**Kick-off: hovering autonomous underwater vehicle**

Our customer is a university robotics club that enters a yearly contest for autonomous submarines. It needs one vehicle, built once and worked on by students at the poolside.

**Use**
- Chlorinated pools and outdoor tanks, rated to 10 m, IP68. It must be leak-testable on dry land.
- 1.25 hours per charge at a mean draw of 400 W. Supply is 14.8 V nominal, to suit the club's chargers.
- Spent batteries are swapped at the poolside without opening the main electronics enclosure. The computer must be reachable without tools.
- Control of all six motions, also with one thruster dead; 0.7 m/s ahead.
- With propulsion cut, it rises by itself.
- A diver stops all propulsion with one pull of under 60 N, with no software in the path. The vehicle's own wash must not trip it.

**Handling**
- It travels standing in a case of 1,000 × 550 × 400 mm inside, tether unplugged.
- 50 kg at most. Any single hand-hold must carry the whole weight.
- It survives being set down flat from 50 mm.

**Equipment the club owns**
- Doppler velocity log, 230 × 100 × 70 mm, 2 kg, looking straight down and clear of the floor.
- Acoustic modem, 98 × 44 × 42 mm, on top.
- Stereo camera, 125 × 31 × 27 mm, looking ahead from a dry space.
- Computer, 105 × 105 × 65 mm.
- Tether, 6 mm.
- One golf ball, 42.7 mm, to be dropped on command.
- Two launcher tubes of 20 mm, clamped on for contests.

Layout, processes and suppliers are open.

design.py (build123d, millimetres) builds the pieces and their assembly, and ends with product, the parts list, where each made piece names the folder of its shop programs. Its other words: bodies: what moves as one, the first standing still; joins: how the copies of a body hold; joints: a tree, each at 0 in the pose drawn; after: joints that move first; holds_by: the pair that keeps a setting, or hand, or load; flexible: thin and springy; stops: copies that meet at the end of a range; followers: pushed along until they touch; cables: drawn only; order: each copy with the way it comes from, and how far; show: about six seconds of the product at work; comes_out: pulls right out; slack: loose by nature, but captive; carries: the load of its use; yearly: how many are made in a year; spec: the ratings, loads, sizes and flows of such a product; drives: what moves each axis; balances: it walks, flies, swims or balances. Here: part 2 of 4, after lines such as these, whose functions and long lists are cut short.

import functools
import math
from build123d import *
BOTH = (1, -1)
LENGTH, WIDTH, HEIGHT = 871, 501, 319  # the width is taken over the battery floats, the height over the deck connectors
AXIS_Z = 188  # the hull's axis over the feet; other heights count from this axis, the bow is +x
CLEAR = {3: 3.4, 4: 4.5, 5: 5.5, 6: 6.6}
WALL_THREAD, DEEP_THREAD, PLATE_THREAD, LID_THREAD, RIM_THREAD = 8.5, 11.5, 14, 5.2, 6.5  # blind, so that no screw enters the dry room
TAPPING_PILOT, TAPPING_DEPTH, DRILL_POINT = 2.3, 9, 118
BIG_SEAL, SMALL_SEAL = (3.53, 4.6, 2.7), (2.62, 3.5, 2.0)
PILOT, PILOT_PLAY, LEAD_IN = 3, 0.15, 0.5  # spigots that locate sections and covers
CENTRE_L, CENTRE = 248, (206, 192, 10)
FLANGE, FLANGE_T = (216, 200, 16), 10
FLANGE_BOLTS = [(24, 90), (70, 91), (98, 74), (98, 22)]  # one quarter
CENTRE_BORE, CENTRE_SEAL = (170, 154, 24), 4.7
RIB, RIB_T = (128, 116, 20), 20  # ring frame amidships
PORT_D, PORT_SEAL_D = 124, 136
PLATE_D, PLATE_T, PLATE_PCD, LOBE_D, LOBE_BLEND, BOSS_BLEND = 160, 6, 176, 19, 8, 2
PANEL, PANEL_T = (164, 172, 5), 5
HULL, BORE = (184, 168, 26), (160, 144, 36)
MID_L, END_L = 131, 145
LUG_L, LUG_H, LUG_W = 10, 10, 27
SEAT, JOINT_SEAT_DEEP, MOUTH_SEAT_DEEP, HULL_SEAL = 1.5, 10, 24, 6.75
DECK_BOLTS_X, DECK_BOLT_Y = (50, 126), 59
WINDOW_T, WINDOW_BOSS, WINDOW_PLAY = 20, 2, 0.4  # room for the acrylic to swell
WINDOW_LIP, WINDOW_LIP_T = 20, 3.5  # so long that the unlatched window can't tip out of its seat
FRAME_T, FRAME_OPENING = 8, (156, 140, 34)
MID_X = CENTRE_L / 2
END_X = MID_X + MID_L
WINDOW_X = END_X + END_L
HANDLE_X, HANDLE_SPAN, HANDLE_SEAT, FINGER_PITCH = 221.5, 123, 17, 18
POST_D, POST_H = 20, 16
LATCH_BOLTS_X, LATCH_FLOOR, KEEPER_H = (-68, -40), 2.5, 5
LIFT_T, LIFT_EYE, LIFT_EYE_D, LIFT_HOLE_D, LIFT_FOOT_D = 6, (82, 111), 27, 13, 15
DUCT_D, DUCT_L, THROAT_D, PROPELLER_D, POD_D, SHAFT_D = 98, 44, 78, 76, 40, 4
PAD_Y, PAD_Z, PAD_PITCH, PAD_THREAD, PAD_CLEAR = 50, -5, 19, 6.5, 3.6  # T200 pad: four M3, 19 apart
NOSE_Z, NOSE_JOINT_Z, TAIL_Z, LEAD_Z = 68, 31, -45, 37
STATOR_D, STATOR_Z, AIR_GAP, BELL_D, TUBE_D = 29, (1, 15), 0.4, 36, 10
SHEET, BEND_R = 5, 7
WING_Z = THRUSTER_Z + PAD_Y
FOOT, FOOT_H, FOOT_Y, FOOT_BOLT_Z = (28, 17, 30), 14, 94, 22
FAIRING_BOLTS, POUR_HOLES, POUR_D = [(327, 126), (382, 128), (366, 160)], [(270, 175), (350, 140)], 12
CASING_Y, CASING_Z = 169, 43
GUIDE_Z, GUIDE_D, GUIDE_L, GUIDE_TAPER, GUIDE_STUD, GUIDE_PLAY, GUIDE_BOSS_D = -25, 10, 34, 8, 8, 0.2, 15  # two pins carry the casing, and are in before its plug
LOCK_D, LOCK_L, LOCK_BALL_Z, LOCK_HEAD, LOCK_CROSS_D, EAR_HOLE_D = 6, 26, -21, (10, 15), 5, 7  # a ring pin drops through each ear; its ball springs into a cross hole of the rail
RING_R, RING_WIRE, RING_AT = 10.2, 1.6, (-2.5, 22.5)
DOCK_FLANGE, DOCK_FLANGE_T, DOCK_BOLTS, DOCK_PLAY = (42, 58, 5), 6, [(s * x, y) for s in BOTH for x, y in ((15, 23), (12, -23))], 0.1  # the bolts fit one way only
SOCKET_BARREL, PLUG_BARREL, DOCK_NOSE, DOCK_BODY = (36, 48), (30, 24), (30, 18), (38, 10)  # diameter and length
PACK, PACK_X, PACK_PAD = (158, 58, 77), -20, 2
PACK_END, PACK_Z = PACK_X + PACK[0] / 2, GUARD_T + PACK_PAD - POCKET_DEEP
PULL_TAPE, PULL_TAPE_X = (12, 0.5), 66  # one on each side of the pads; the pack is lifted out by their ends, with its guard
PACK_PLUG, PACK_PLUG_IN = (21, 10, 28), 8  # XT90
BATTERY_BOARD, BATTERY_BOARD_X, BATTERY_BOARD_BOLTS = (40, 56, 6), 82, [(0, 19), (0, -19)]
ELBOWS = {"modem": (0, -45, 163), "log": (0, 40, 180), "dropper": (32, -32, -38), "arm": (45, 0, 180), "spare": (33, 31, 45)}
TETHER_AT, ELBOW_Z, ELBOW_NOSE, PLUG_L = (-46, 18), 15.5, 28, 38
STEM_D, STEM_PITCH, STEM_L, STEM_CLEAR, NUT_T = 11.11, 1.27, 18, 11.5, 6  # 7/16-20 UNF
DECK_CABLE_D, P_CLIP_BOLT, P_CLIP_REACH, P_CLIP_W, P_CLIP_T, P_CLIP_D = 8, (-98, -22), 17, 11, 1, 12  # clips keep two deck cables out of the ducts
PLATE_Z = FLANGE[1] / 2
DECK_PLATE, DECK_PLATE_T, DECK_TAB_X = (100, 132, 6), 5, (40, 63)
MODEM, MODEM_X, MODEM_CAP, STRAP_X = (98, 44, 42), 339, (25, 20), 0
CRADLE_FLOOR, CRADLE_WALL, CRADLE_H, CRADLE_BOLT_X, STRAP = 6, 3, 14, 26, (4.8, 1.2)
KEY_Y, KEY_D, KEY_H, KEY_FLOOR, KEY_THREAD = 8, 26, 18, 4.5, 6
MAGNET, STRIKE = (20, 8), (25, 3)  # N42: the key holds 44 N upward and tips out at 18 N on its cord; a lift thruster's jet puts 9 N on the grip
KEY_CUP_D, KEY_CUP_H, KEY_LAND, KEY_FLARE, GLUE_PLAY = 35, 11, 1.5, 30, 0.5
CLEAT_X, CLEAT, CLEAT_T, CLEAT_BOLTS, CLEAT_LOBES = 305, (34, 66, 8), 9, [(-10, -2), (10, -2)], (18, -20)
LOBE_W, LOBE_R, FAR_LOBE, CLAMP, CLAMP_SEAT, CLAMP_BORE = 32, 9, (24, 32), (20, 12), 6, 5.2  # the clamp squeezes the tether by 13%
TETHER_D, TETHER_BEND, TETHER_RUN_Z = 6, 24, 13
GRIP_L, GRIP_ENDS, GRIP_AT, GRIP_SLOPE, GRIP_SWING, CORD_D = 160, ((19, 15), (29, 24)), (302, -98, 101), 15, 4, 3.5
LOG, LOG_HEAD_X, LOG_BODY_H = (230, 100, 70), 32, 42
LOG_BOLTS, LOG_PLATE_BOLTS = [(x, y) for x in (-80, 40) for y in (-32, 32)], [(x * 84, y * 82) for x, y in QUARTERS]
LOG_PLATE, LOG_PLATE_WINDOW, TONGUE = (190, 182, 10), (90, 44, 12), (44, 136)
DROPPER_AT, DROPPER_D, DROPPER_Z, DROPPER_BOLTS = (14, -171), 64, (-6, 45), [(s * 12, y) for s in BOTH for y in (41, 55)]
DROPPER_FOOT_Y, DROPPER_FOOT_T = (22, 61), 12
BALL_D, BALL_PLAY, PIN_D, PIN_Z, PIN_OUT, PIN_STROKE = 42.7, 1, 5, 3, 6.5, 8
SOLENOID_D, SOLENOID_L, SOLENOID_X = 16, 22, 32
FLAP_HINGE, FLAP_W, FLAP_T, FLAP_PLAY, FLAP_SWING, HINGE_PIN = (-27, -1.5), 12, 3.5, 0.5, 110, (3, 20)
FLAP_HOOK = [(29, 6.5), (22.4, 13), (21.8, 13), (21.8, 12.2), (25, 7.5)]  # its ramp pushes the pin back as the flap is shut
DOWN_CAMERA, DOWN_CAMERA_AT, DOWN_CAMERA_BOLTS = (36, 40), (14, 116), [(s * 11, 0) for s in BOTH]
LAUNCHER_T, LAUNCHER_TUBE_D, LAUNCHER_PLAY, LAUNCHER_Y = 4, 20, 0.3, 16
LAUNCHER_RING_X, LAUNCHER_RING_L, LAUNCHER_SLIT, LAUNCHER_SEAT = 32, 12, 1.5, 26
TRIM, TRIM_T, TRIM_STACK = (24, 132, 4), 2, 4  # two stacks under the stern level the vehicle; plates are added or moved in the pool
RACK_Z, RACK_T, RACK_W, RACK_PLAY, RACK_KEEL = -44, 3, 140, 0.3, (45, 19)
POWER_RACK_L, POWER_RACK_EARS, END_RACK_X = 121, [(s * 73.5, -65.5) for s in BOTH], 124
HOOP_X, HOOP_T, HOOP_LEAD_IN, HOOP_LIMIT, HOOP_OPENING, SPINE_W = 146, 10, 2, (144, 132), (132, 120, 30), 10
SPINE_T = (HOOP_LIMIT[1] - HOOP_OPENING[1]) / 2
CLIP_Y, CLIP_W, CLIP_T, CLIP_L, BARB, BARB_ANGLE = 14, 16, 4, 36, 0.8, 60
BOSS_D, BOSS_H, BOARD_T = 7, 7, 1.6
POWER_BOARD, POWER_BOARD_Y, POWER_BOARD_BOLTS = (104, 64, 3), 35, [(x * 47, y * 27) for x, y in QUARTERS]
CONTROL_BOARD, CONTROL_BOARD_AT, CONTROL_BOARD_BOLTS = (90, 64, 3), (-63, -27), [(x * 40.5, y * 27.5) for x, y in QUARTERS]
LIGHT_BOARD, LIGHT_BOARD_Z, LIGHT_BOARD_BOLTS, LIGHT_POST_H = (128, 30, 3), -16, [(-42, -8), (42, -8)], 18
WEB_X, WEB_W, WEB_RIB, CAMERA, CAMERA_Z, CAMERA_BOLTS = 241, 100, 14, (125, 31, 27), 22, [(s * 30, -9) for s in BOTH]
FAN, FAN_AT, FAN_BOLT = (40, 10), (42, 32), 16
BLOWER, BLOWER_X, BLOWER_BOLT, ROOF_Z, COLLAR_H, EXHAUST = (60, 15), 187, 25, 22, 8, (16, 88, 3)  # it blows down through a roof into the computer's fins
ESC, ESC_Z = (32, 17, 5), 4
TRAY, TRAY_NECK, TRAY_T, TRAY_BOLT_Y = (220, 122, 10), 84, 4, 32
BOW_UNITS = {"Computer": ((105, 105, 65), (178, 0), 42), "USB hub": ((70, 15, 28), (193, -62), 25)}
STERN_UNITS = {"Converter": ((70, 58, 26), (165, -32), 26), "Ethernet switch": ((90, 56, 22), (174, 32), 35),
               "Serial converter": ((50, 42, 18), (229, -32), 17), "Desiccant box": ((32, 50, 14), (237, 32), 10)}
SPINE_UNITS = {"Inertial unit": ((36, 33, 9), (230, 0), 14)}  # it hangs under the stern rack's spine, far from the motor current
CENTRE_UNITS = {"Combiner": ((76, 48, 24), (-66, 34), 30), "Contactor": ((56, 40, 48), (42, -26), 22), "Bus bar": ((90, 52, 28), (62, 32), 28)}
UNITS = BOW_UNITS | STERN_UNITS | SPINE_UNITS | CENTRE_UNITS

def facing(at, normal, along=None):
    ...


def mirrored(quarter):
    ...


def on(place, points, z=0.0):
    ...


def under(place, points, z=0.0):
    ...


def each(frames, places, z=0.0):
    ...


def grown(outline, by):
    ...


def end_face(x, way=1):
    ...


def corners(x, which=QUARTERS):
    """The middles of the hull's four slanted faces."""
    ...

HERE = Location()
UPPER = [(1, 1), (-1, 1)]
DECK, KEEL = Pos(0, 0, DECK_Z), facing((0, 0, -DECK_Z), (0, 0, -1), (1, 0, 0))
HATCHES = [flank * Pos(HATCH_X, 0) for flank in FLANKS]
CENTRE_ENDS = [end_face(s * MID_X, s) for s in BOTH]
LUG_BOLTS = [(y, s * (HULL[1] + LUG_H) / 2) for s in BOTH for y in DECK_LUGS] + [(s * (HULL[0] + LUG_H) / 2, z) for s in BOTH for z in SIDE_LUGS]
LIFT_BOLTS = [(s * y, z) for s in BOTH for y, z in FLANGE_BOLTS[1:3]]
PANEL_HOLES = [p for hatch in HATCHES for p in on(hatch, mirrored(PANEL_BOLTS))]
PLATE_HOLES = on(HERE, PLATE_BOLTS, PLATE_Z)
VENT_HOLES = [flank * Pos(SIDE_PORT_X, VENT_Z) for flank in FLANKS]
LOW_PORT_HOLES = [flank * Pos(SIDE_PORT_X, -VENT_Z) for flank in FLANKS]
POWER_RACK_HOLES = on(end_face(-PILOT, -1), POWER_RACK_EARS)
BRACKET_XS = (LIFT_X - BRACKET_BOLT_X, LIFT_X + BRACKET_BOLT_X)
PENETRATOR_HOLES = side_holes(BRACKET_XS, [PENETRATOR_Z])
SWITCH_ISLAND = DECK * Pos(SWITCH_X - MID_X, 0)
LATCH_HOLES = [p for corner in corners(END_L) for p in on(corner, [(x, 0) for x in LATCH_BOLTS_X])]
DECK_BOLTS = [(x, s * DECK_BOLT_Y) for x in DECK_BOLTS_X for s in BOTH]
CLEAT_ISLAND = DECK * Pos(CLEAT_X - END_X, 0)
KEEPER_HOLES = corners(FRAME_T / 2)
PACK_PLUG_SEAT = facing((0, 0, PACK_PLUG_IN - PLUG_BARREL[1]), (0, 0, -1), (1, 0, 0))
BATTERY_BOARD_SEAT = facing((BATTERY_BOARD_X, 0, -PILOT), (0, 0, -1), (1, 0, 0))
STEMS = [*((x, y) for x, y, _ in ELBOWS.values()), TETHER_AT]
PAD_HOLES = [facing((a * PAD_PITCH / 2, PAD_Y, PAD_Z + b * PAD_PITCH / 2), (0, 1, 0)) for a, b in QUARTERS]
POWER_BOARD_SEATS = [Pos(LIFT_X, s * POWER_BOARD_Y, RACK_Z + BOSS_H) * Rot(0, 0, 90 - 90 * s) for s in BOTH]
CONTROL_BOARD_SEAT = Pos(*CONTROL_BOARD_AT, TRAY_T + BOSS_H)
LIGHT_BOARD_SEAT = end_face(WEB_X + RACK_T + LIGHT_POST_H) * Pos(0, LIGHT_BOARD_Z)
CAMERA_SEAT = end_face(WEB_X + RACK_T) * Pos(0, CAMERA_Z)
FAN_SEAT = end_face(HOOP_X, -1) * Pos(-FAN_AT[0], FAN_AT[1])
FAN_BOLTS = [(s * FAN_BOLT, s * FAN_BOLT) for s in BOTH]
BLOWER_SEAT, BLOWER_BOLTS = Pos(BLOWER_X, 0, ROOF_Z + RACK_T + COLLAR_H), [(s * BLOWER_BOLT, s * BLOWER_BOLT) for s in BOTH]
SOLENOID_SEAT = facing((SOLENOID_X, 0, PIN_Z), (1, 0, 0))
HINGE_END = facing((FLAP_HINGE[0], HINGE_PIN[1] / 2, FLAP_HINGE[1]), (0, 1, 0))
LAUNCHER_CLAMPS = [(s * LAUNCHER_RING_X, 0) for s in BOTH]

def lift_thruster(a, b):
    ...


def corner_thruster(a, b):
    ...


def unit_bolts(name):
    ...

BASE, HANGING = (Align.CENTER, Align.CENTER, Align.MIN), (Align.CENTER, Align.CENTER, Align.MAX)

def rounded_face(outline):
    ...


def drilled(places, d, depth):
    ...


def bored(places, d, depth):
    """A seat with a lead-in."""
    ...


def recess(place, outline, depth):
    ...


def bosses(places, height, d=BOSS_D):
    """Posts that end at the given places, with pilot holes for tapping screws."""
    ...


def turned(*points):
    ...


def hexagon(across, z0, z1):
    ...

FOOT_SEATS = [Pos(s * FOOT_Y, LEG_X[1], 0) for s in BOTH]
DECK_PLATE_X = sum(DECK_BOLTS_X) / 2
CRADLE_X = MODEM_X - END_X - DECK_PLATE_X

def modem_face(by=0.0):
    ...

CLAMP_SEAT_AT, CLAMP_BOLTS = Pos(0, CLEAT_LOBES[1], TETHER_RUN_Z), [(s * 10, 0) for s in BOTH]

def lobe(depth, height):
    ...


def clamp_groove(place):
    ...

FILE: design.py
def make_tether_cleat():
    with BuildPart() as cleat:
        extrude(rounded_face(CLEAT), CLEAT_T)
        add(Pos(0, CLEAT_LOBES[0]) * lobe(*FAR_LOBE))
        with BuildSketch(Plane.XZ) as slot:  # an open, rounded slot leads the tether into the clamp
            SlotCenterToCenter(2 * TETHER_BEND, TETHER_D + 1)
            split(bisect_by=Plane.YZ)
        add(facing((0, CLEAT_LOBES[0] + 3 - TETHER_BEND, TETHER_RUN_Z + TETHER_BEND), (1, 0, 0)) * revolve(slot.sketch, Axis.Z, mode=Mode.PRIVATE), mode=Mode.SUBTRACT)
        extrude(CLAMP_SEAT_AT * rounded_face((LOBE_W, CLAMP[0], LOBE_R)), -TETHER_RUN_Z)
        clamp_groove(CLAMP_SEAT_AT)
        drilled(on(CLAMP_SEAT_AT, CLAMP_BOLTS), 5, 9)  # M4 inserts
        drilled(on(HERE, CLEAT_BOLTS, CLEAT_T), CLEAR[4], CLEAT_T)
    return cleat.part


def make_tether_clamp():
    with BuildPart() as clamp:
        add(lobe(*CLAMP))
        clamp_groove(HERE)
        drilled(on(HERE, CLAMP_BOLTS, CLAMP_SEAT), CLEAR[4], CLAMP_SEAT)
        drilled(on(HERE, CLAMP_BOLTS, CLAMP[1]), 8.4, CLAMP[1] - CLAMP_SEAT)
    return clamp.part


# ---------------------------------------------------------------- under the keel

def make_log_plate():
    with BuildPart() as plate:
        with BuildSketch():
            RectangleRounded(*LOG_PLATE)
            with Locations((DROPPER_AT[0], 0)):  # one tongue carries the dropper, the other the bottom camera
                RectangleRounded(TONGUE[0], 2 * TONGUE[1], 6)
            with Locations((sum(x for x, _ in LOG_BOLTS) / 4, 0)):
                RectangleRounded(*LOG_PLATE_WINDOW, mode=Mode.SUBTRACT)
            with Locations(*((0, s * (LOG[1] + LOG_PLATE[1] - 40) / 4) for s in BOTH)):
                SlotOverall(120, 22, mode=Mode.SUBTRACT)
            with Locations(*LOG_BOLTS, *LOG_PLATE_BOLTS):
                Circle(CLEAR[5] / 2, mode=Mode.SUBTRACT)
            with Locations(*((x + u, y + v) for (u, v), bolts in ((DROPPER_AT, DROPPER_BOLTS), (DOWN_CAMERA_AT, DOWN_CAMERA_BOLTS)) for x, y in bolts)):
                Circle(CLEAR[4] / 2, mode=Mode.SUBTRACT)
        extrude(amount=-SHEET)
    return plate.part


def make_dropper_body():
    (bottom, top), (hinge_x, hinge_z) = DROPPER_Z, FLAP_HINGE
    with BuildPart() as dropper:
        with Locations((0, 0, bottom)):
            Cylinder(DROPPER_D / 2, top - bottom, align=BASE)
        chamfer(dropper.faces().sort_by(Axis.Z)[0].edges(), 3)
        with Locations((0, sum(DROPPER_FOOT_Y) / 2)):
            Box(TONGUE[0] - 4, DROPPER_FOOT_Y[1] - DROPPER_FOOT_Y[0], DROPPER_FOOT_T, align=BASE)
        with Locations(SOLENOID_SEAT * Pos(0, 0, -5)):
            Cylinder(SOLENOID_D / 2 + 2.5, 19, align=BASE)
        with Locations((SOLENOID_X - 4, 0, bottom)):  # cheeks beside the flap's hook
            Box(10, HINGE_PIN[1] + 4, FLAP_HOOK[1][1] + 4 - bottom, align=BASE)
        with Locations((hinge_x - 3, 0, bottom)):  # and beside its hinge
            Box(12, HINGE_PIN[1], 11, align=BASE)
        drilled(under(HERE, [(0, 0)], bottom), BALL_D + 2 * BALL_PLAY, top - bottom - 2.5)
        swing = math.radians(FLAP_SWING)
        stop = hinge_x - (FLAP_T - (hinge_z - bottom) * math.cos(swing)) / math.sin(swing)  # the open flap lies on this edge
        reach = hinge_x + math.dist(FLAP_HINGE, FLAP_HOOK[0]) + FLAP_PLAY
        for x, height in ((stop, hinge_z + FLAP_T + 1), (reach, FLAP_HOOK[1][1] + 1)):
            with Locations((x / 2, 0, height)):
                Box(abs(x), FLAP_W + 2 * FLAP_PLAY, top, align=HANGING, mode=Mode.SUBTRACT)
        drilled([HINGE_END * Pos(0, 0, HINGE_PIN[1])], HINGE_PIN[0] + 0.1, 3 * HINGE_PIN[1])
        drilled([Pos(0, 0, top)], 12, 3)  # lets the air out
        drilled([SOLENOID_SEAT * Pos(0, 0, 14)], SOLENOID_D + GLUE_PLAY, 14)
        drilled([SOLENOID_SEAT], PIN_D + 1, 4)
        drilled(under(HERE, DROPPER_BOLTS), 5, 9)  # M4 inserts
    return dropper.part


def make_dropper_flap():  # the ball lies on its middle, and its hook hangs square on the solenoid's pin
    x, z = FLAP_HINGE
    with BuildPart() as flap:
        with BuildSketch(Plane.XZ):
            Polygon((x, z - FLAP_T), (FLAP_HOOK[0][0], z - FLAP_T), *FLAP_HOOK, (FLAP_HOOK[-1][0], z), (x, z), align=None)
            with Locations(FLAP_HINGE):
                Circle(FLAP_T)
                Circle((HINGE_PIN[0] + FLAP_PLAY) / 2, mode=Mode.SUBTRACT)
        extrude(amount=FLAP_W / 2, both=True)
        with Locations((FLAP_HOOK[0][0], 0, PIN_Z + PIN_D / 2)):
            Box(12, PIN_D + 1.5, PIN_D + 1, align=HANGING, mode=Mode.SUBTRACT)
    return flap.part


def make_trim_plate():
    with BuildPart() as plate:
        extrude(rounded_face(TRIM), TRIM_T)
        drilled(on(HERE, [(0, s * DECK_BOLT_Y) for s in BOTH], TRIM_T), CLEAR[4], TRIM_T)
    return plate.part


def make_launcher_mount():  # the launcher is a task tool that is clamped in for a contest, and is left off
    length = DECK_BOLTS_X[1] - DECK_BOLTS_X[0]
    with BuildPart() as mount:
        with BuildSketch():
            RectangleRounded(length + 16, 2 * DECK_BOLT_Y + 12, 6)
            with GridLocations(0, 2 * DECK_BOLT_Y - 28, 1, 2):
                RectangleRounded(length - 20, 20, 6, mode=Mode.SUBTRACT)
        extrude(amount=LAUNCHER_T)
        axis, bore = LAUNCHER_T + LAUNCHER_TUBE_D / 2 + 1, (LAUNCHER_TUBE_D + LAUNCHER_PLAY) / 2
        with BuildSketch(*(Plane.YZ.offset(x) for x, _ in LAUNCHER_CLAMPS)):  # two pairs of rings, each slit from bore to bore and drawn shut by one screw
            with Locations((0, axis)):
                RectangleRounded(2 * LAUNCHER_Y + LAUNCHER_TUBE_D + 8, 2 * axis, 8)
                with GridLocations(2 * LAUNCHER_Y, 0, 2, 1):
                    Circle(bore, mode=Mode.SUBTRACT)
        extrude(amount=LAUNCHER_RING_L / 2, both=True)
        chamfer([e for e in mount.edges().filter_by(GeomType.CIRCLE) if abs(e.radius - bore) < 0.01], LEAD_IN)
        with Locations(*on(HERE, LAUNCHER_CLAMPS, axis)):
            Box(LAUNCHER_RING_L + 2, 2 * LAUNCHER_Y, LAUNCHER_SLIT, mode=Mode.SUBTRACT)
        drilled(on(HERE, LAUNCHER_CLAMPS, 2 * axis), 8.4, 2 * axis - LAUNCHER_SEAT)
        drilled(on(HERE, LAUNCHER_CLAMPS, LAUNCHER_SEAT), CLEAR[4], LAUNCHER_SEAT)
        drilled(under(HERE, LAUNCHER_CLAMPS), 5, 6)  # M4 inserts, from the back
        drilled(on(Pos(-DECK_PLATE_X, 0, LAUNCHER_T), DECK_BOLTS), CLEAR[4], LAUNCHER_T)
    return mount.part


# ---------------------------------------------------------------- racks and boards

def tray(x0, x1):
    with Locations((x0, 0, RACK_Z)):
        Box(x1 - x0, RACK_W, RACK_T, align=(Align.MIN, Align.CENTER, Align.MAX))
        with GridLocations(0, RACK_W - RACK_T, 1, 2):
            Box(x1 - x0, RACK_T, 10, align=(Align.MIN, Align.CENTER, Align.MAX))


def make_power_rack():
    """It stays in the mid section with the speed controllers that it feeds, and is wired to them on the bench."""
    wall = -PILOT - RACK_T
    with BuildPart() as rack:
        with BuildSketch(Plane.YZ.offset(wall)):  # two ears lie on the section's spigot
            RectangleRounded(*grown(CENTRE_BORE, -1))
            split(bisect_by=Plane.XZ.offset(-RACK_Z), keep=Keep.TOP)
            Rectangle(RACK_W - 20, CENTRE_BORE[1], mode=Mode.SUBTRACT)
        extrude(amount=RACK_T)
        tray(wall, POWER_RACK_L)
        with Locations(*((POWER_RACK_L - BOSS_D, s * POWER_BOARD_Y, RACK_Z) for s in BOTH)):
            Cylinder(5, BORE[1] / 2 + RACK_Z, align=HANGING)
        for s, seat in zip(BOTH, POWER_BOARD_SEATS):
            bosses(on(seat, POWER_BOARD_BOLTS), BOSS_H)
            recess(seat * Pos(s * 10, 0, -BOSS_H), (56, 40, 8), RACK_T)  # air passes
        drilled(each(POWER_RACK_HOLES, [HERE], RACK_T), CLEAR[4], RACK_T)
    return rack.part


def hoop(x, by, thickness, lead_in):
    """It bears in the bore's four corners."""
    with BuildPart() as band:
        extrude(rounded_face(grown(BORE, by)), thickness)
        chamfer(band.faces().sort_by(Axis.Z)[0].edges(), lead_in)
        Box(*HOOP_LIMIT, thickness, align=BASE, mode=Mode.INTERSECT)
        recess(Pos(0, 0, thickness), HOOP_OPENING, thickness)
    add(end_face(x) * band.part)


def end_rack(units):
    """A tray in two hoops that slide in the end section alone, past nothing that is fixed to the hull. The outer hoop stops in the window seat,
    and the window's lip shuts it in. While the window is off, two clips keep the rack; their barbs slope both ways, so that a pull frees it."""
    mouth, last = MID_L + END_L - MOUTH_SEAT_DEEP, MOUTH_SEAT_DEEP - WINDOW_LIP - 2 * RACK_PLAY
    floor = -BORE[1] / 2
    with BuildPart() as rack:
        tray(END_RACK_X, mouth + last)
        hoop(HOOP_X, -RACK_PLAY, HOOP_T, HOOP_LEAD_IN)
        hoop(mouth, SEAT - RACK_PLAY, last, RACK_PLAY)
        with Locations((HOOP_X, 0, HOOP_OPENING[1] / 2)):  # a spine and two knees brace the outer hoop
            Box(mouth + 1 - HOOP_X, SPINE_W, SPINE_T, align=(Align.MIN, Align.CENTER, Align.MIN))
        with Locations(*((HOOP_X + HOOP_T / 2, s * RACK_KEEL[0], RACK_Z) for s in BOTH)):  # two keels tie the tray into both hoops
            Box(mouth + last - HOOP_X - HOOP_T / 2, RACK_T, RACK_KEEL[1], align=(Align.MIN, Align.CENTER, Align.MAX))
        with BuildSketch(*(Plane.XZ.offset(s * (RACK_W - RACK_T) / 2) for s in BOTH)):
            Polygon((mouth + 1, RACK_Z), (mouth + 1, RACK_Z + 70), (mouth - 20, RACK_Z), align=None)
        extrude(amount=RACK_T / 2, both=True)
        hook, back = MID_L + JOINT_SEAT_DEEP, floor + RACK_PLAY
        root, slope = hook + CLIP_L, 1 / math.tan(math.radians(BARB_ANGLE))
        with BuildSketch(*(Plane.XZ.offset(s * CLIP_Y) for s in BOTH)):
            Polygon((root + 8, back), (root + 8, RACK_Z - 1), (root, RACK_Z - 1), (root, back + CLIP_T + 3), (root - 3, back + CLIP_T), (hook - 6, back + CLIP_T),
                    (hook - 6, back + HOOP_LEAD_IN), (hook - 1.5, floor - BARB), (hook - BARB * slope, floor - BARB), (hook + RACK_PLAY * slope, back), align=None)
        extrude(amount=CLIP_W / 2, both=True)
        drilled(on(HERE, [p for name in units for p in unit_bolts(name)], RACK_Z), CLEAR[3], RACK_T)
    return rack.part


def make_bow_rack():
    with BuildPart() as rack:
        add(end_rack(BOW_UNITS))
        with Locations((WEB_X, 0, RACK_Z)):  # the web carries the camera and the light board
            Box(RACK_T, WEB_W, CAMERA_Z + CAMERA[1] / 2 - RACK_Z, align=(Align.MIN, Align.CENTER, Align.MIN))
            with GridLocations(0, WEB_W / 2, 1, 2):
                Box(WEB_RIB, RACK_T, CAMERA_Z - CAMERA[1] / 2 - RACK_Z, align=(Align.MIN, Align.CENTER, Align.MIN))
        with Locations((HOOP_X, 0, ROOF_Z)):  # the roof shuts the fins in, so that the air runs along them to both ends
            Box(WEB_X - HOOP_X, WEB_W, RACK_T, align=(Align.MIN, Align.CENTER, Align.MIN))
            Box(HOOP_T, RACK_W, RACK_T, align=(Align.MIN, Align.CENTER, Align.MIN))
        recess(Pos(WEB_X - EXHAUST[0] / 2, 0, ROOF_Z + RACK_T), EXHAUST, RACK_T)
        extrude(BLOWER_SEAT * rounded_face((BLOWER[0], BLOWER[0], 4)), -COLLAR_H)
        drilled([BLOWER_SEAT], BLOWER[0] - 3, COLLAR_H + RACK_T)
        drilled(on(BLOWER_SEAT, BLOWER_BOLTS), TAPPING_PILOT, TAPPING_DEPTH)
        bosses(on(LIGHT_BOARD_SEAT, LIGHT_BOARD_BOLTS), LIGHT_POST_H)
        drilled(on(CAMERA_SEAT, CAMERA_BOLTS), CLEAR[3], RACK_T)
    return rack.part


def make_stern_rack():
    size, (x, y), _ = SPINE_UNITS["Inertial unit"]
    with BuildPart() as rack:
        add(end_rack(STERN_UNITS))
        with BuildSketch(Plane(FAN_SEAT)):
            RectangleRounded(FAN[0] + 14, FAN[0] + 14, 8)
            Circle(FAN[0] / 2 - 1.5, mode=Mode.SUBTRACT)
        extrude(amount=-HOOP_T)
        drilled(on(FAN_SEAT, FAN_BOLTS), TAPPING_PILOT, TAPPING_DEPTH)
        with Locations((x, y, HOOP_OPENING[1] / 2)):  # a pad for the inertial unit, tied into the outer hoop
            Box(size[0] + 10, size[1] + 4, SPINE_T, align=BASE)
        bolts = on(HERE, unit_bolts("Inertial unit"), HOOP_LIMIT[1] / 2)
        drilled(bolts, CLEAR[3], SPINE_T)
        drilled(bolts, 6.5, SPINE_T - RACK_T)
    return rack.part


def make_centre_rack():
    with BuildPart() as rack:
        with BuildSketch():
            RectangleRounded(*TRAY)
            with GridLocations(0, TRAY[1], 1, 2):  # a waist where it lies on the ring frame
                RectangleRounded(RIB_T + 6, TRAY[1] - TRAY_NECK, 2, mode=Mode.SUBTRACT)
        extrude(amount=TRAY_T)
        with GridLocations(TRAY[0] - 20, TRAY_NECK, 2, 2):
            Cylinder(5, (CENTRE_BORE[1] - RIB[1]) / 2, align=HANGING)
        bosses(on(CONTROL_BOARD_SEAT, CONTROL_BOARD_BOLTS), BOSS_H)
        drilled(on(HERE, [(0, s * TRAY_BOLT_Y) for s in BOTH], TRAY_T), CLEAR[4], TRAY_T)
        drilled(on(HERE, [p for name in CENTRE_UNITS for p in unit_bolts(name)], TRAY_T), CLEAR[3], TRAY_T)
    return rack.part


def bare_board(outline, bolts):
    with BuildPart() as board:
        extrude(rounded_face(outline), BOARD_T)
        drilled(on(HERE, bolts, BOARD_T), 3.2, BOARD_T)
    return board.part


def make_power_board():
    return bare_board(POWER_BOARD, POWER_BOARD_BOLTS)


def make_control_board():
    return bare_board(CONTROL_BOARD, CONTROL_BOARD_BOLTS)


def make_battery_board():
    return bare_board(BATTERY_BOARD, BATTERY_BOARD_BOLTS)


def make_light_board():
    return bare_board(LIGHT_BOARD, LIGHT_BOARD_BOLTS)


# ---------------------------------------------------------------- the bought thruster, part by part

def cone_of(radius, base, tip):
    with BuildSketch(Plane.XZ) as half:
        with BuildLine():
            Spline((radius, base), (0.8 * radius, base + 0.48 * (tip - base)), (0, tip), tangents=((0, tip - base), (-1, 0.35 * math.copysign(1, tip - base))))
            Polyline((0, tip), (0, base), (radius, base))
        make_face()
    revolve(half.sketch, Axis.Z)


ARM_END, ARM_W, ARM_FOOT = 44, 3, (9, 20)


def screw_heads(places, d, height):
    """Heads of a bought unit's own screws, in their wells."""
    with Locations(*places):
        Cylinder(d / 2, height, align=BASE)
    with BuildSketch(*(Plane(p) for p in each(places, [HERE], height))) as sockets:
        RegularPolygon(1, 6, major_radius=False)
    extrude(sockets.sketch, -1.5, mode=Mode.SUBTRACT)


def arm_feet(mode):
    with Locations((0, 0, ARM_FOOT[0])):
        with PolarLocations(ARM_END - 3, 4):
            Box(6, 8, ARM_FOOT[1] - ARM_FOOT[0] + 4 * (mode == Mode.SUBTRACT), align=BASE, mode=mode)


def make_thruster_duct():
    outer, throat, half = DUCT_D / 2, THROAT_D / 2, DUCT_L / 2
    with BuildPart() as duct:
        with BuildSketch(Plane.XZ):
            with BuildLine():
                ThreePointArc((throat, 7), (throat + 1.4, 15), (outer - 4, half))
                ThreePointArc((outer - 4, half), (outer - 1.2, half - 0.8), (outer, half - 4))
                Polyline((outer, half - 4), (outer, 10), (outer - 2, 3), (outer - 2.5, 2 - half), (outer - 4.5, -half))
                ThreePointArc((outer - 4.5, -half), (throat + 1.5, 5 - half), (throat, -10))
                Line((throat, -10), (throat, 7))
            make_face()
        revolve(axis=Axis.Z)
        extrude(facing((0, PAD_Y, PAD_Z), (0, 1, 0), (1, 0, 0)) * rounded_face((PAD_PITCH + 9, PAD_PITCH + 9, 4.5)), -9)
        with Locations((0, 0, -8.5)):
            Cylinder(POD_D / 2, 6, align=HANGING)
        cone_of(POD_D / 2, -14.5, TAIL_Z)
        with Locations((0, 0, -15)):
            with PolarLocations(30, 4, 45):
                Box(26, 2, 11)
        arm_feet(Mode.SUBTRACT)
        drilled(PAD_HOLES, 3, PAD_THREAD)
        recess(facing((0, PAD_Y, PAD_Z), (0, 1, 0), (1, 0, 0)), (11, 11, 1), 0.8)
        arm_screws = [Rot(0, 0, 90 * k) * facing((outer, 0, sum(ARM_FOOT) / 2), (1, 0, 0)) for k in range(4)]
        drilled(arm_screws, 6.4, 2)
        screw_heads(each(arm_screws, [HERE], -2), 5.6, 1.8)
    return duct.part


def make_thruster_base():
    with BuildPart() as base:
        turned((3, 0), (TUBE_D / 2, 0), (TUBE_D / 2, 22), (17.5, 22), (17.5, 16), (POD_D / 2, 16), (POD_D / 2, NOSE_JOINT_Z), (17.5, NOSE_JOINT_Z), (17.5, 25), (3, 25))
        with BuildSketch(*(Plane.XZ.rotated((0, 0, 90 * k)) for k in range(4))):
            Polygon((19, 16), (ARM_END - 5, 11), (ARM_END - 5, ARM_FOOT[1]), (19, NOSE_JOINT_Z - 1), align=None)
        extrude(amount=ARM_W / 2, both=True)
        arm_feet(Mode.ADD)
    return base.part


def make_thruster_nose():
    with BuildPart() as nose:
        with Locations((0, 0, NOSE_JOINT_Z)):
            Cylinder(POD_D / 2, 12, align=BASE)
        cone_of(POD_D / 2, NOSE_JOINT_Z + 12, NOSE_Z)
        drilled(under(HERE, [(0, 0)], NOSE_JOINT_Z), 30, 10)
        drilled(on(HERE, [(s * 14, 0) for s in BOTH], NOSE_Z), 6, 20)  # wells of its two screws
        screw_heads(on(HERE, [(s * 14, 0) for s in BOTH], NOSE_Z - 20), 5, 2.5)
        drilled([Pos(0, -15, NOSE_Z)], 5, 23)  # vent
        with BuildSketch(Plane.XY.offset(NOSE_JOINT_Z + 11)):  # the seam under the cone
            Circle(POD_D)
            Circle(POD_D / 2 - 0.5, mode=Mode.SUBTRACT)
        extrude(amount=0.6, mode=Mode.SUBTRACT)
    return nose.part


def make_thruster_stator():
    with BuildPart() as stator:
        with BuildSketch(Plane.XY.offset(STATOR_Z[0])):
            Circle(STATOR_D / 2)
            with PolarLocations(STATOR_D / 2 - 2, 9):
                Rectangle(6, 1.6, mode=Mode.SUBTRACT)
            Circle(TUBE_D / 2, mode=Mode.SUBTRACT)
        extrude(amount=STATOR_Z[1] - STATOR_Z[0])
    return stator.part


def make_thruster_rotor():
    magnets = STATOR_D / 2 + AIR_GAP
    with BuildPart() as rotor:
        turned((0, -5), (BELL_D / 2, -5), (BELL_D / 2, STATOR_Z[1]), (magnets, STATOR_Z[1]), (magnets, -2.5), (4, -2.5), (4, -1.1), (SHAFT_D / 2, -1.1), (SHAFT_D / 2, 32), (0, 32))
    return rotor.part


def make_thruster_bush():
    with BuildPart() as bush:
        turned((SHAFT_D / 2 + 0.03, -6), (3, -6), (3, 0), (4.5, 0), (4.5, 1), (SHAFT_D / 2 + 0.03, 1))
    return bush.part


def make_thruster_collar():
    with BuildPart() as collar:
        turned((SHAFT_D / 2, 26.1), (5, 26.1), (5, 31), (SHAFT_D / 2, 31))
    return collar.part


def propeller(hand):
    with BuildPart() as screw:
        turned((0, -7.5), (POD_D / 2, -7.5), (POD_D / 2, STATOR_Z[1]), (BELL_D / 2, STATOR_Z[1]), (BELL_D / 2, -5), (0, -5))
        with BuildSketch(Plane.XY.offset(-6.5)) as foot:
            with Locations((POD_D / 2 - 1.2, 0)):
                Rectangle(PROPELLER_D / 2 - POD_D / 2 + 1, 5, align=(Align.MIN, Align.CENTER))
        blade = Solid.extrude_linear_with_rotation(foot.sketch.face(), (0, 0, 0), (0, 0, 14.5), hand * 75)  # 70 mm of pitch
        with PolarLocations(0, 3):
            add(blade)
    return screw.part


def make_right_propeller():
    return propeller(1)


def make_left_propeller():
    return propeller(-1)

# ---------------------------------------------------------------- other bought units

def make_handle():
    end = HANDLE_SPAN / 2 + 12
    with BuildPart() as handle:
        half = [(end, 0), (end, 11), (47, 36), (-47, 36), (-end, 11), (-end, 0), (-50, 0), (-49, 17), (-41, 28), (41, 28), (49, 17), (50, 0)]
        with BuildSketch(Plane.XZ) as side:
            Polygon(*half, align=None)
            fillet([v for v in side.vertices() if v.Y > 12], 10)
            with Locations(*((FINGER_PITCH * k, 28) for k in (-1.5, -0.5, 0.5, 1.5))):  # ridges between the fingers
                Ellipse(FINGER_PITCH / 3, 1.8)
        extrude(amount=15, both=True)
        with BuildSketch() as plan:
            Polygon((end, -9), (end, 9), (42, 14), (-42, 14), (-end, 9), (-end, -9), (-42, -14), (42, -14), align=None)
            fillet(plan.vertices(), 8)
        extrude(amount=40, mode=Mode.INTERSECT)
        with Locations(*((11.2 * (k - (count - 1) / 2), y, 34) for y, count in ((-8.5, 8), (0, 7), (8.5, 8)) for k in range(count))):  # studs of the grip
            Cylinder(3.3, 3.5, align=BASE)
        seats = on(HERE, [(s * HANDLE_SPAN / 2, 0) for s in BOTH], HANDLE_SEAT)
        drilled(seats, CLEAR[5], HANDLE_SEAT)
        drilled(each(seats, [HERE], 20), 10.5, 20)
    return handle.part


def make_latch_base():
    with BuildPart() as base:
        with Locations((-44, 0)):
            Box(72, 24, 11, align=BASE)
        with Locations((-44, 0, LATCH_FLOOR)):
            Box(72, 20, 11, align=BASE, mode=Mode.SUBTRACT)
        drilled(on(HERE, [(x, 0) for x in LATCH_BOLTS_X], LATCH_FLOOR), CLEAR[4], LATCH_FLOOR)
    return base.part


def make_latch_lever():
    catch = WINDOW_T + FRAME_T
    with BuildPart() as lever:
        with Locations((-65, 0, 11)):
            Box(32, 26, 2, align=BASE)
        with Locations((-36, 0, 11)):
            Box(28, 22, 1.5, align=BASE)
        with Locations((-11, 0, 4)):
            Box(28, 20, 7.5, align=BASE)
        with BuildSketch(Plane.XY.offset(1)):  # the bail round the keeper
            with Locations((catch / 2 - 0.5, 0)):
                RectangleRounded(catch + 6, 19, 4)
                RectangleRounded(catch + 1, 14, 1, mode=Mode.SUBTRACT)
        extrude(amount=3.2)
    return lever.part


def make_latch_keeper():
    with BuildPart() as keeper:
        Box(FRAME_T, 12, KEEPER_H, align=BASE)
        with Locations((0.5, 0, KEEPER_H)):
            Box(FRAME_T + 1, 12, 0.7, align=HANGING)
        drilled([Pos(0, 0, KEEPER_H)], CLEAR[4], KEEPER_H)
    return keeper.part


ELBOW_MOUTH = facing((ELBOW_NOSE, 0, ELBOW_Z), (1, 0, 0))


def make_elbow_connector():
    with BuildPart() as elbow:
        with Locations((5, 0, ELBOW_Z)):
            Box(28, 19, 19)
        chamfer(elbow.edges(), 1)
        turned((0, -STEM_L), (STEM_D / 2, -STEM_L), (STEM_D / 2, 0), (9, 0), (9, 6.5), (0, 6.5))
        with Locations(ELBOW_MOUTH):
            Cylinder(7, 10, align=HANGING)
        with Locations(*(ELBOW_MOUTH * Pos(0, 0, -z) for z in (0, 3.5))):
            Cylinder(8, 2.2, align=HANGING)
        drilled([ELBOW_MOUTH], 9, 7)
    return elbow.part


def make_deck_plug():
    with BuildPart() as plug:
        turned((0, -6), (4.5, -6), (4.5, 0), (8.5, 0), (8.5, 13), (7, 14), (7, 26), (5, PLUG_L), (0, PLUG_L))
    return plug.part


def make_blanking_plug():
    with BuildPart() as plug:
        turned((0, -6), (4.5, -6), (4.5, 0), (8, 0), (8, 10), (6.5, 12), (0, 12))
    return plug.part


TETHER_TOP = HEIGHT - AXIS_Z - PLATE_Z - PLATE_T


def make_tether_connector():
    with BuildPart() as socket:
        turned((0, -STEM_L), (STEM_D / 2, -STEM_L), (STEM_D / 2, 0), (9.5, 0), (9.5, 3), (0, 3))
    return socket.part


def make_tether_plug():
    with BuildPart() as plug:
        turned((0, 3), (8, 3), (8, TETHER_TOP - 6), (7, TETHER_TOP), (0, TETHER_TOP))
    return plug.part


PENETRATOR_L, PENETRATOR_STEM, PORT_STEM, VENT_STEM = 18, 12, 18, 10


def bulkhead(size, stem, across, head, cap_d, length):
    with BuildPart() as fitting:
        turned((0, -stem), (size / 2, -stem), (size / 2, 0), (cap_d / 2, 0), (cap_d / 2, length - 1), (cap_d / 2 - 1, length), (0, length))
        hexagon(across, 0, head)
    return fitting.part


def make_penetrator():
    return bulkhead(10, PENETRATOR_STEM, 16, 6, 13, PENETRATOR_L)


def make_vacuum_port():
    return bulkhead(10, PORT_STEM, 16, 6, 18, 16)


def make_depth_sensor():
    return bulkhead(10, PORT_STEM + 6, 16, 6, 15, 9)


def make_casing_vent():
    return bulkhead(10, VENT_STEM, 17, 14, 11, 26)


def make_main_switch():
    with BuildPart() as switch:
        add(bulkhead(10, PORT_STEM, 16, 6, 13, 10))
        extrude(Pos(0, 0, 10) * rounded_face((22, 9, 4)), 10)
    return switch.part


def dock_half(barrel):
    """Flange, body and sealing barrel of either half of the battery connector; z points to the other half."""
    extrude(rounded_face(DOCK_FLANGE), DOCK_FLANGE_T)
    turned((0, -barrel[1]), (barrel[0] / 2 - 1, -barrel[1]), (barrel[0] / 2, 1 - barrel[1]), (barrel[0] / 2, 0), (DOCK_BODY[0] / 2, 0),
           (DOCK_BODY[0] / 2, DOCK_BODY[1]), (0, DOCK_BODY[1]))
    drilled(on(HERE, DOCK_BOLTS, DOCK_FLANGE_T), CLEAR[4], DOCK_FLANGE_T)


def make_battery_socket():
    with BuildPart() as socket:
        dock_half(SOCKET_BARREL)
        bored([Pos(0, 0, DOCK_BODY[1])], DOCK_NOSE[0] + 1.2, DOCK_NOSE[1])
        with Locations((0, DOCK_NOSE[0] / 2, DOCK_BODY[1])):  # keyway
            Box(5, 4, DOCK_NOSE[1], align=HANGING, mode=Mode.SUBTRACT)
    return socket.part


def make_battery_plug():
    nose, tip = DOCK_NOSE[0] / 2, DOCK_BODY[1] + DOCK_NOSE[1]
    with BuildPart() as plug:
        dock_half(PLUG_BARREL)
        turned((0, 0), (nose, 0), (nose, tip - 2), (nose - 1.5, tip), (0, tip))
        with Locations((0, nose, tip - 4)):  # key
            Box(3.5, 2.6, DOCK_NOSE[1], align=HANGING)
        add(PACK_PLUG_SEAT * make_pack_plug(), mode=Mode.SUBTRACT)
    return plug.part


def make_pack_plug():
    with BuildPart() as plug:
        Box(*PACK_PLUG, align=BASE)
        chamfer(plug.edges().filter_by(Axis.Z).group_by(Axis.X)[-1], 3)  # it goes in one way only
    return plug.part


def make_guide_pin():
    with BuildPart() as pin:
        turned((0, -GUIDE_STUD), (3, -GUIDE_STUD), (3, 0), (GUIDE_D / 2, 0), (GUIDE_D / 2, GUIDE_L - GUIDE_TAPER), (GUIDE_D / 4, GUIDE_L), (0, GUIDE_L))
        with BuildSketch(Plane.XY.offset(GUIDE_L)):
            RegularPolygon(1.5, 6, major_radius=False)
        extrude(amount=-4, mode=Mode.SUBTRACT)
    return pin.part


def make_ring_pin():
    shank, (head_d, head_h) = LOCK_D / 2, LOCK_HEAD
    with BuildPart() as pin:
        turned((0, -LOCK_L), (shank - 1, -LOCK_L), (shank, 1.5 - LOCK_L), (shank, 0), (head_d / 2, 0), (head_d / 2, 2), (shank, 4), (shank, head_h), (0, head_h))
        with Locations((shank - 1.05, 0, LOCK_BALL_Z)):  # the sprung ball
            Sphere(1.5)
        with Locations((0, *RING_AT)):
            Torus(RING_R, RING_WIRE / 2, rotation=(0, 90, 0))
    return pin.part


def block(size, edge=2.0):
    with BuildPart() as unit:
        Box(*size, align=BASE)
        fillet(unit.edges().filter_by(Axis.Z), edge)
    return unit.part


def make_battery_pack():
    return block(PACK, 6)


def make_pack_pad():  # both pads are drawn as sold, and squeezed by a third
    return block((PACK[0] - 40, PACK[1] - 14, 1.5 * PACK_PAD))


def make_lid_pad():
    return block((PACK[0] - 40, PACK[1] - 14, -1.5 * (PACK_Z + PACK[2])))


def make_pull_tape():  # it passes under the pack, and its two ends lie folded on top
    (wide, t), y, top = PULL_TAPE, PACK[1] / 2, PACK[2]
    with BuildPart() as tape:
        with BuildSketch(Plane.YZ):
            Polygon((y - 4, top), (-y, top), (-y, 0), (y, 0), (y, top + 2 * t), (4 - y, top + 2 * t), (4 - y, top + 3 * t), (y + t, top + 3 * t), (y + t, -t),
                    (-y - t, -t), (-y - t, top + t), (y - 4, top + t), align=None)
        extrude(amount=wide / 2, both=True)
    return tape.part


def make_modem():
    with BuildPart() as modem:
        extrude(modem_face(), MODEM[2])
        chamfer(modem.faces().sort_by(Axis.Z)[-1].edges(), 1.5)
        with Locations((MODEM[0] / 2, 0, MODEM[2])):
            Box(2 * MODEM_CAP[0], 2 * MODEM[1], MODEM_CAP[1], align=HANGING, mode=Mode.SUBTRACT)
        with Locations(facing((-MODEM[0] / 2, 0, MODEM[2] - 15), (-1, 0, 0))):
            Cylinder(8, 9, align=BASE)
        with Locations(facing((-MODEM[0] / 2, 0, MODEM[2] - 10), (-1, 0, 0), (0, 1, 0))):  # the connector's plate, and a capped second socket
            Box(30, 14, 3, align=BASE)
        with Locations(facing((-MODEM[0] / 2, 13, MODEM[2] - 27), (-1, 0, 0))):
            Cylinder(5, 13, align=BASE)
        screw_heads([facing((-MODEM[0] / 2 - 3, s * 12, MODEM[2] - 8), (-1, 0, 0)) for s in BOTH], 4.5, 2)
    return modem.part


def make_modem_transducer():
    with BuildPart() as cap:
        extrude(Pos(0, 0, MODEM[2] - MODEM_CAP[1]) * modem_face(), MODEM_CAP[1])
        fillet(cap.faces().sort_by(Axis.Z)[-1].edges(), 5)
        with Locations((MODEM[0] / 2, 0, 0)):
            Box(2 * MODEM_CAP[0], 2 * MODEM[1], 2 * MODEM[2], align=BASE, mode=Mode.INTERSECT)
    return cap.part


def make_modem_strap():
    low, high = STRAP[1] + 0.5, CRADLE_FLOOR + MODEM[2]
    with BuildPart() as strap:
        with BuildSketch(Plane.YZ):
            with Locations((0, (low + high) / 2)):
                RectangleRounded(MODEM[1] + 2 * STRAP[1], high - low + 2 * STRAP[1], STRAP[1])
                Rectangle(MODEM[1], high - low, mode=Mode.SUBTRACT)
        extrude(amount=STRAP[0] / 2, both=True)
        with Locations((0, -MODEM[1] / 2 - STRAP[1], high + STRAP[1])):  # the tie's head
            Box(STRAP[0] + 3, 4, 7, align=(Align.CENTER, Align.MAX, Align.MAX))
    return strap.part


LOG_TAIL = LOG_HEAD_X + LOG[1] / 2 - LOG[0]
LOG_SOCKET = (LOG_TAIL + 24, LOG[1] / 2 + 12, -LOG_BODY_H / 2)


def make_velocity_log():
    with BuildPart() as log:
        with Locations((LOG_HEAD_X, 0)):
            Cylinder(LOG[1] / 2, LOG[2], align=HANGING)
        chamfer(log.faces().sort_by(Axis.Z)[0].edges(), 5)
        with BuildSketch():
            with Locations(((LOG_TAIL + LOG_HEAD_X + 22) / 2, 0)):
                RectangleRounded(LOG_HEAD_X + 22 - LOG_TAIL, LOG[1] - 2, 20)
        extrude(amount=-LOG_BODY_H)
        with Locations(facing(LOG_SOCKET, (0, 1, 0))):
            Cylinder(9, 16, align=HANGING)
        drilled(under(Pos(LOG_HEAD_X, 0), [(0, 0)], -LOG[2]), LOG[1] - 20, 1)  # the face of its four beams
        drilled(on(HERE, LOG_BOLTS), 5, 10)
    return log.part


def make_dropper_solenoid():
    with BuildPart() as coil:
        Cylinder(SOLENOID_D / 2, SOLENOID_L, align=BASE)
        drilled(under(HERE, [(0, 0)]), PIN_D + 0.1, 11 + PIN_STROKE)
    return coil.part


def make_dropper_pin():
    with BuildPart() as pin:
        with Locations((0, 0, -PIN_OUT)):
            Cylinder(PIN_D / 2, 11 + PIN_OUT, align=BASE)
    return pin.part


def make_marker():
    with BuildPart() as ball:
        Sphere(BALL_D / 2)
    return ball.part


def make_unit(name):
    size, _, half = UNITS[name]
    with BuildPart() as unit:
        add(block(size, 3))
        if name == "Computer":  # fins of its heat sink
            with Locations((0, 0, size[2])):
                with GridLocations(0, 7, 1, 12):
                    Box(size[0], 4, 22, align=HANGING, mode=Mode.SUBTRACT)
        drilled(under(HERE, [(s * half, 0) for s in BOTH]), 3, 6.5)
    return unit.part


def make_camera():
    with BuildPart() as camera:
        with BuildSketch():
            SlotOverall(*CAMERA[:2])
        extrude(amount=CAMERA[2] - 2)
        with GridLocations(63, 0, 2, 1):
            Cylinder(9, CAMERA[2], align=BASE)
        drilled(under(HERE, CAMERA_BOLTS), 3, 6.5)
    return camera.part


def make_bottom_camera():
    with BuildPart() as camera:
        Cylinder(DOWN_CAMERA[0] / 2, DOWN_CAMERA[1], align=HANGING)
        chamfer(camera.faces().sort_by(Axis.Z)[0].edges(), 2)
        drilled(under(HERE, [(0, 0)], -DOWN_CAMERA[1]), DOWN_CAMERA[0] - 12, 1.5)  # its port
        drilled(on(HERE, DOWN_CAMERA_BOLTS), 4, WALL_THREAD)
    return camera.part


def make_fan(size, bolts):
    across, depth = size
    with BuildPart() as fan:
        add(block((across, across, depth)))
        with BuildSketch():
            Circle(across / 2 - 1.5)
            Circle(across / 4 - 1, mode=Mode.SUBTRACT)
            Rectangle(across, 2, mode=Mode.SUBTRACT)
        extrude(amount=depth, mode=Mode.SUBTRACT)
        drilled(on(HERE, bolts, depth), CLEAR[3], depth)
    return fan.part


def make_speed_controller():
    return block(ESC)


def make_reed_switch():
    return block((28, 12, 5))


def make_leak_probe():
    return block((20, 8, 3))


# ---------------------------------------------------------------- standard parts

def make_cap_screw(size, length):
    head = {3: 5.5, 4: 7, 5: 8.5, 6: 10}[size]
    with BuildPart() as screw:
        turned((0, -length), (size / 2, -length), (size / 2, 0), (head / 2, 0), (head / 2, 0.9 * size), (0.45 * head, size), (0, size))
        with BuildSketch(Plane.XY.offset(size)):
            RegularPolygon((size - 1) / 2, 6, major_radius=False)
        extrude(amount=-0.55 * size, mode=Mode.SUBTRACT)
    return screw.part


def make_button_screw(size, length):
    with BuildPart() as screw:
        turned((0, -length), (size / 2, -length), (size / 2, 0), (0.95 * size, 0), (0.95 * size, 0.08 * size), (0.75 * size, 0.36 * size), (0.42 * size, 0.55 * size), (0, 0.55 * size))
        with BuildSketch(Plane.XY.offset(0.55 * size)):
            RegularPolygon((size + 1) / 4, 6, major_radius=False)
        extrude(amount=-0.4 * size, mode=Mode.SUBTRACT)
    return screw.part


def make_countersunk_screw(size, length):
    with BuildPart() as screw:
        turned((0, -length), (size / 2, -length), (size / 2, -0.62 * size), (1.12 * size, 0), (0, 0))
        with BuildSketch():
            RegularPolygon((size + 1) / 4, 6, major_radius=False)
        extrude(amount=-0.45 * size, mode=Mode.SUBTRACT)
    return screw.part


def make_tapping_screw(length):
    with BuildPart() as screw:
        turned((0, -length), (0.3, -length), (1.45, 2.3 - length), (1.45, 0), (2.75, 0), (2.75, 1.4), (1.8, 2.4), (0, 2.4))
    return screw.part


EYE_Z = 10


def make_key_eye():
    with BuildPart() as screw:
        turned((0, -KEY_THREAD), (2.5, -KEY_THREAD), (2.5, 4.5), (0, 4.5))
        hexagon(8, 0, 3)
        with Locations((0, 0, EYE_Z)):
            Torus(6.2, 1.6, rotation=(0, 90, 0))
    return screw.part


def ring(bore, outside, z0, z1):
    with BuildPart() as part:
        turned((bore / 2, z0), (outside / 2, z0), (outside / 2, z1), (bore / 2, z1))
    return part.part


def make_washer():
    return ring(6.4, 12, 0, 1.6)


def make_rack_washer():
    return ring(4.3, 9, 0, 0.5)


def make_insert(size, length):
    return ring(size, size + 1, -length, 0)


def make_connector_nut():
    with BuildPart() as nut:
        hexagon(16, 0, NUT_T)
        Hole(STEM_D / 2)
    return nut.part


def make_lock_nut():
    with BuildPart() as nut:
        hexagon(7, 0, 3.2)
        Cylinder(3.4, 5, align=BASE)
        Hole(2)
    return nut.part


def make_hinge_pin():
    with BuildPart() as pin:
        Cylinder(HINGE_PIN[0] / 2, HINGE_PIN[1], align=BASE)
    return pin.part


def make_magnet():
    with BuildPart() as magnet:
        Cylinder(MAGNET[0] / 2, MAGNET[1], align=BASE)
    return magnet.part


def make_strike_disc():
    with BuildPart() as disc:
        Cylinder(STRIKE[0] / 2, STRIKE[1], align=BASE)
    return disc.part


def make_cable_clip():
    with BuildPart() as clip:
        with BuildSketch():
            Circle(P_CLIP_W / 2)
            Rectangle(P_CLIP_REACH, P_CLIP_W, align=(Align.MIN, Align.CENTER))
            Circle(CLEAR[5] / 2, mode=Mode.SUBTRACT)
        extrude(amount=P_CLIP_T)
        with Locations((P_CLIP_REACH, 0, P_CLIP_D / 2)):
            Cylinder(P_CLIP_D / 2, P_CLIP_W, rotation=(90, 0, 0))
            Cylinder(DECK_CABLE_D / 2, P_CLIP_W, rotation=(90, 0, 0), mode=Mode.SUBTRACT)
    return clip.part


FOOT_SIDES = [facing((0, s * FOOT[1] / 2, FOOT_BOLT_Z), (0, s, 0)) for s in BOTH]


def make_foot():  # it gives about 6 mm when the vehicle is dropped from 50
    with BuildPart() as foot:
        Box(*FOOT, align=BASE)
        fillet(foot.edges().filter_by(Axis.X).group_by(Axis.Z)[0], 4)
        with Locations((0, 0, FOOT_H)):
            Box(FOOT[0], SHEET, FOOT[2], align=BASE, mode=Mode.SUBTRACT)
        drilled(FOOT_SIDES[:1], CLEAR[4], FOOT[1])
    return foot.part


def make_o_ring(path, seal):  # drawn unsqueezed, as it lies in its groove
    with BuildPart() as cord:
        line = rounded_face(path).face().outer_wire()
        with BuildSketch(Plane(line @ 0, z_dir=line % 0)):
            Circle(seal[0] / 2)
        sweep(path=line)
    return cord.part


def make_plate_o_ring():
    with BuildPart() as cord:
        Torus(PORT_SEAL_D / 2, SMALL_SEAL[0] / 2)
    return cord.part


# ---------------------------------------------------------------- where every copy sits

HULL_AT = Pos(0, 0, AXIS_Z)
ENDS = [HULL_AT, HULL_AT * Rot(0, 0, 180)]  # bow and stern; also near and far side
MIDS, TIPS, WINDOWS = ([end * Pos(x, 0, 0) for end in ENDS] for x in (MID_X, END_X, WINDOW_X))
FRAMES = each(WINDOWS, [Pos(WINDOW_T, 0, 0)])
CASINGS = each(ENDS, [Pos(0, -CASING_Y, CASING_Z)])
PANELS = each([HULL_AT], HATCHES)
PLATE_AT = HULL_AT * Pos(0, 0, PLATE_Z)
TRAY_AT = HULL_AT * Pos(0, 0, -RIB[1] / 2)
LIFT_THRUSTERS = each(ENDS, [lift_thruster(1, s) for s in BOTH])
CORNER_THRUSTERS = each(ENDS, [corner_thruster(1, s) for s in BOTH])
THRUSTERS = LIFT_THRUSTERS + CORNER_THRUSTERS
THRUSTER_NAMES = [f"{place} {kind}" for kind in ("lift", "drive") for place in ("bow port", "bow starboard", "stern starboard", "stern port")]
ELBOW_AT = {name: PLATE_AT * Pos(x, y, PLATE_T) * Rot(0, 0, heading) for name, (x, y, heading) in ELBOWS.items()}
LATCHES = each(WINDOWS, corners(0))
HANDLES = each(ENDS, corners(HANDLE_X, UPPER), POST_H)
HANDLE_FEET = [p for handle in HANDLES for p in on(handle, [(s * HANDLE_SPAN / 2, 0) for s in BOTH])]
LEGS = each(MIDS, [Pos(0, 0, -AXIS_Z) * Rot(0, 0, -90)])
FEET = each(LEGS, FOOT_SEATS)
FAIRING_FEET = each(ENDS, under(HERE, [(x, s * y) for s in BOTH for x, y in FAIRING_BOLTS], WING_Z + SHEET))
DECK_PLATE_AT = TIPS[1] * DECK * Pos(DECK_PLATE_X, 0)
CRADLE_AT = DECK_PLATE_AT * Pos(CRADLE_X, 0, DECK_PLATE_T)
MODEM_AT = CRADLE_AT * Pos(0, 0, CRADLE_FLOOR)
SWITCH_AT, CLEAT_AT = MIDS[0] * SWITCH_ISLAND, TIPS[0] * CLEAT_ISLAND
KEY_AT = SWITCH_AT * Pos(0, KEY_Y, KEY_FLOOR)
GRIP_PLACE = HULL_AT * Pos(*GRIP_AT) * Rot(0, 0, GRIP_SWING) * Rot(90 + GRIP_SLOPE, 0, 0)
LOG_PLATE_AT = HULL_AT * Pos(0, 0, -CENTRE[1] / 2)
LOG_AT, DROPPER_PLACE = LOG_PLATE_AT * Pos(0, 0, -SHEET), LOG_PLATE_AT * Pos(*DROPPER_AT)
MARKER_Z = FLAP_HINGE[1] + BALL_D / 2
LAUNCHER_AT = TIPS[0] * KEEL * Pos(DECK_PLATE_X, 0)
UNIT_SEATS = {name: seat for units, seat in ((BOW_UNITS, MIDS[0] * Pos(0, 0, RACK_Z)), (STERN_UNITS, MIDS[1] * Pos(0, 0, RACK_Z)), (CENTRE_UNITS, TRAY_AT * Pos(0, 0, TRAY_T)),
                                             (SPINE_UNITS, MIDS[1] * Pos(0, 0, HOOP_OPENING[1] / 2) * Rot(180, 0, 0))) for name in units}
UNIT_AT = {name: seat * Pos(*UNITS[name][1]) for name, seat in UNIT_SEATS.items()}
POWER_BOARDS, BATTERY_BOARDS = each(MIDS, POWER_BOARD_SEATS), each(CASINGS, [BATTERY_BOARD_SEAT])
CONTROL_BOARD_PLACE, LIGHT_BOARD_PLACE = TRAY_AT * CONTROL_BOARD_SEAT, MIDS[0] * LIGHT_BOARD_SEAT
CONTROLLERS = each(MIDS, [facing((x, s * BORE[1] / 2 + s * (BORE[0] - BORE[1]) / 2, ESC_Z), (0, -s, 0), (1, 0, 0)) for s in BOTH for x in BRACKET_XS])
OUTER_FLANGE, FLIP = end_face(FLANGE_T), Rot(180, 0, 0)


def in_groove(places, seal):
    return each(places, [HERE], seal[0] / 2 - seal[2])


def unit_screws(units, thickness):
    return [p for name in units for p in under(UNIT_SEATS[name], unit_bolts(name), -thickness)]


PLACES = {
    "Centre section": [HULL_AT], "Bow mid section": MIDS[:1], "Stern mid section": MIDS[1:], "Bow end section": TIPS[:1], "Stern end section": TIPS[1:],
    "Window": WINDOWS, "Window frame": FRAMES, "Connector plate": [PLATE_AT], "Side panel": PANELS,
    "Flange O-ring": in_groove(each([HULL_AT], CENTRE_ENDS), BIG_SEAL),
    "Joint O-ring": in_groove(each(TIPS, [end_face(0, -1)]), BIG_SEAL), "Window O-ring": in_groove(each(TIPS, [end_face(END_L)]), BIG_SEAL),
    "Panel O-ring": in_groove(PANELS, SMALL_SEAL), "Plate O-ring": in_groove([PLATE_AT], SMALL_SEAL), "Lid O-ring": in_groove(CASINGS, SMALL_SEAL),
    "Cable clip": each(MIDS, [OUTER_FLANGE * Pos(*P_CLIP_BOLT) * Rot(0, 0, 180)]),
    "Flange screw": each(MIDS, [OUTER_FLANGE * Pos(*p, P_CLIP_T * (p == P_CLIP_BOLT)) for p in mirrored(FLANGE_BOLTS) if p not in LIFT_BOLTS]),
    "Lifting lug": each(MIDS, [OUTER_FLANGE, end_face(FLANGE_T + LIFT_T, -1)]), "Lifting screw": each(MIDS, on(OUTER_FLANGE, LIFT_BOLTS, LIFT_T)),
    "Lug screw": each(MIDS, on(end_face(MID_L - LUG_L, -1), LUG_BOLTS)),
    "Plate washer": each([HULL_AT], PLATE_HOLES, PLATE_T), "Plate screw": each([HULL_AT], PLATE_HOLES, PLATE_T + 1.6),
    "Panel screw": each([HULL_AT], PANEL_HOLES, PANEL_T),
    "Latch base": LATCHES, "Latch lever": LATCHES, "Latch screw": each(TIPS, LATCH_HOLES, LATCH_FLOOR),
    "Latch keeper": each(FRAMES, KEEPER_HOLES), "Keeper screw": each(FRAMES, KEEPER_HOLES, KEEPER_H),
    "Handle": HANDLES, "Handle post": each(HANDLE_FEET, [HERE], -POST_H), "Handle screw": each(HANDLE_FEET, [HERE], HANDLE_SEAT),
    "Elbow connector": list(ELBOW_AT.values()), "Connector nut": under(PLATE_AT, STEMS, -PILOT),
    "Deck plug": each(list(ELBOW_AT.values())[:3], [ELBOW_MOUTH]), "Blanking plug": each(list(ELBOW_AT.values())[3:], [ELBOW_MOUTH]),
    "Tether connector": on(PLATE_AT, [TETHER_AT], PLATE_T), "Tether plug": on(PLATE_AT, [TETHER_AT], PLATE_T),
    "Penetrator": [*each(MIDS, PENETRATOR_HOLES), HULL_AT * LOW_PORT_HOLES[1]], "Depth sensor": [HULL_AT * LOW_PORT_HOLES[0]],
    "Vacuum port": [HULL_AT * VENT_HOLES[0]], "Main switch": [HULL_AT * VENT_HOLES[1]],
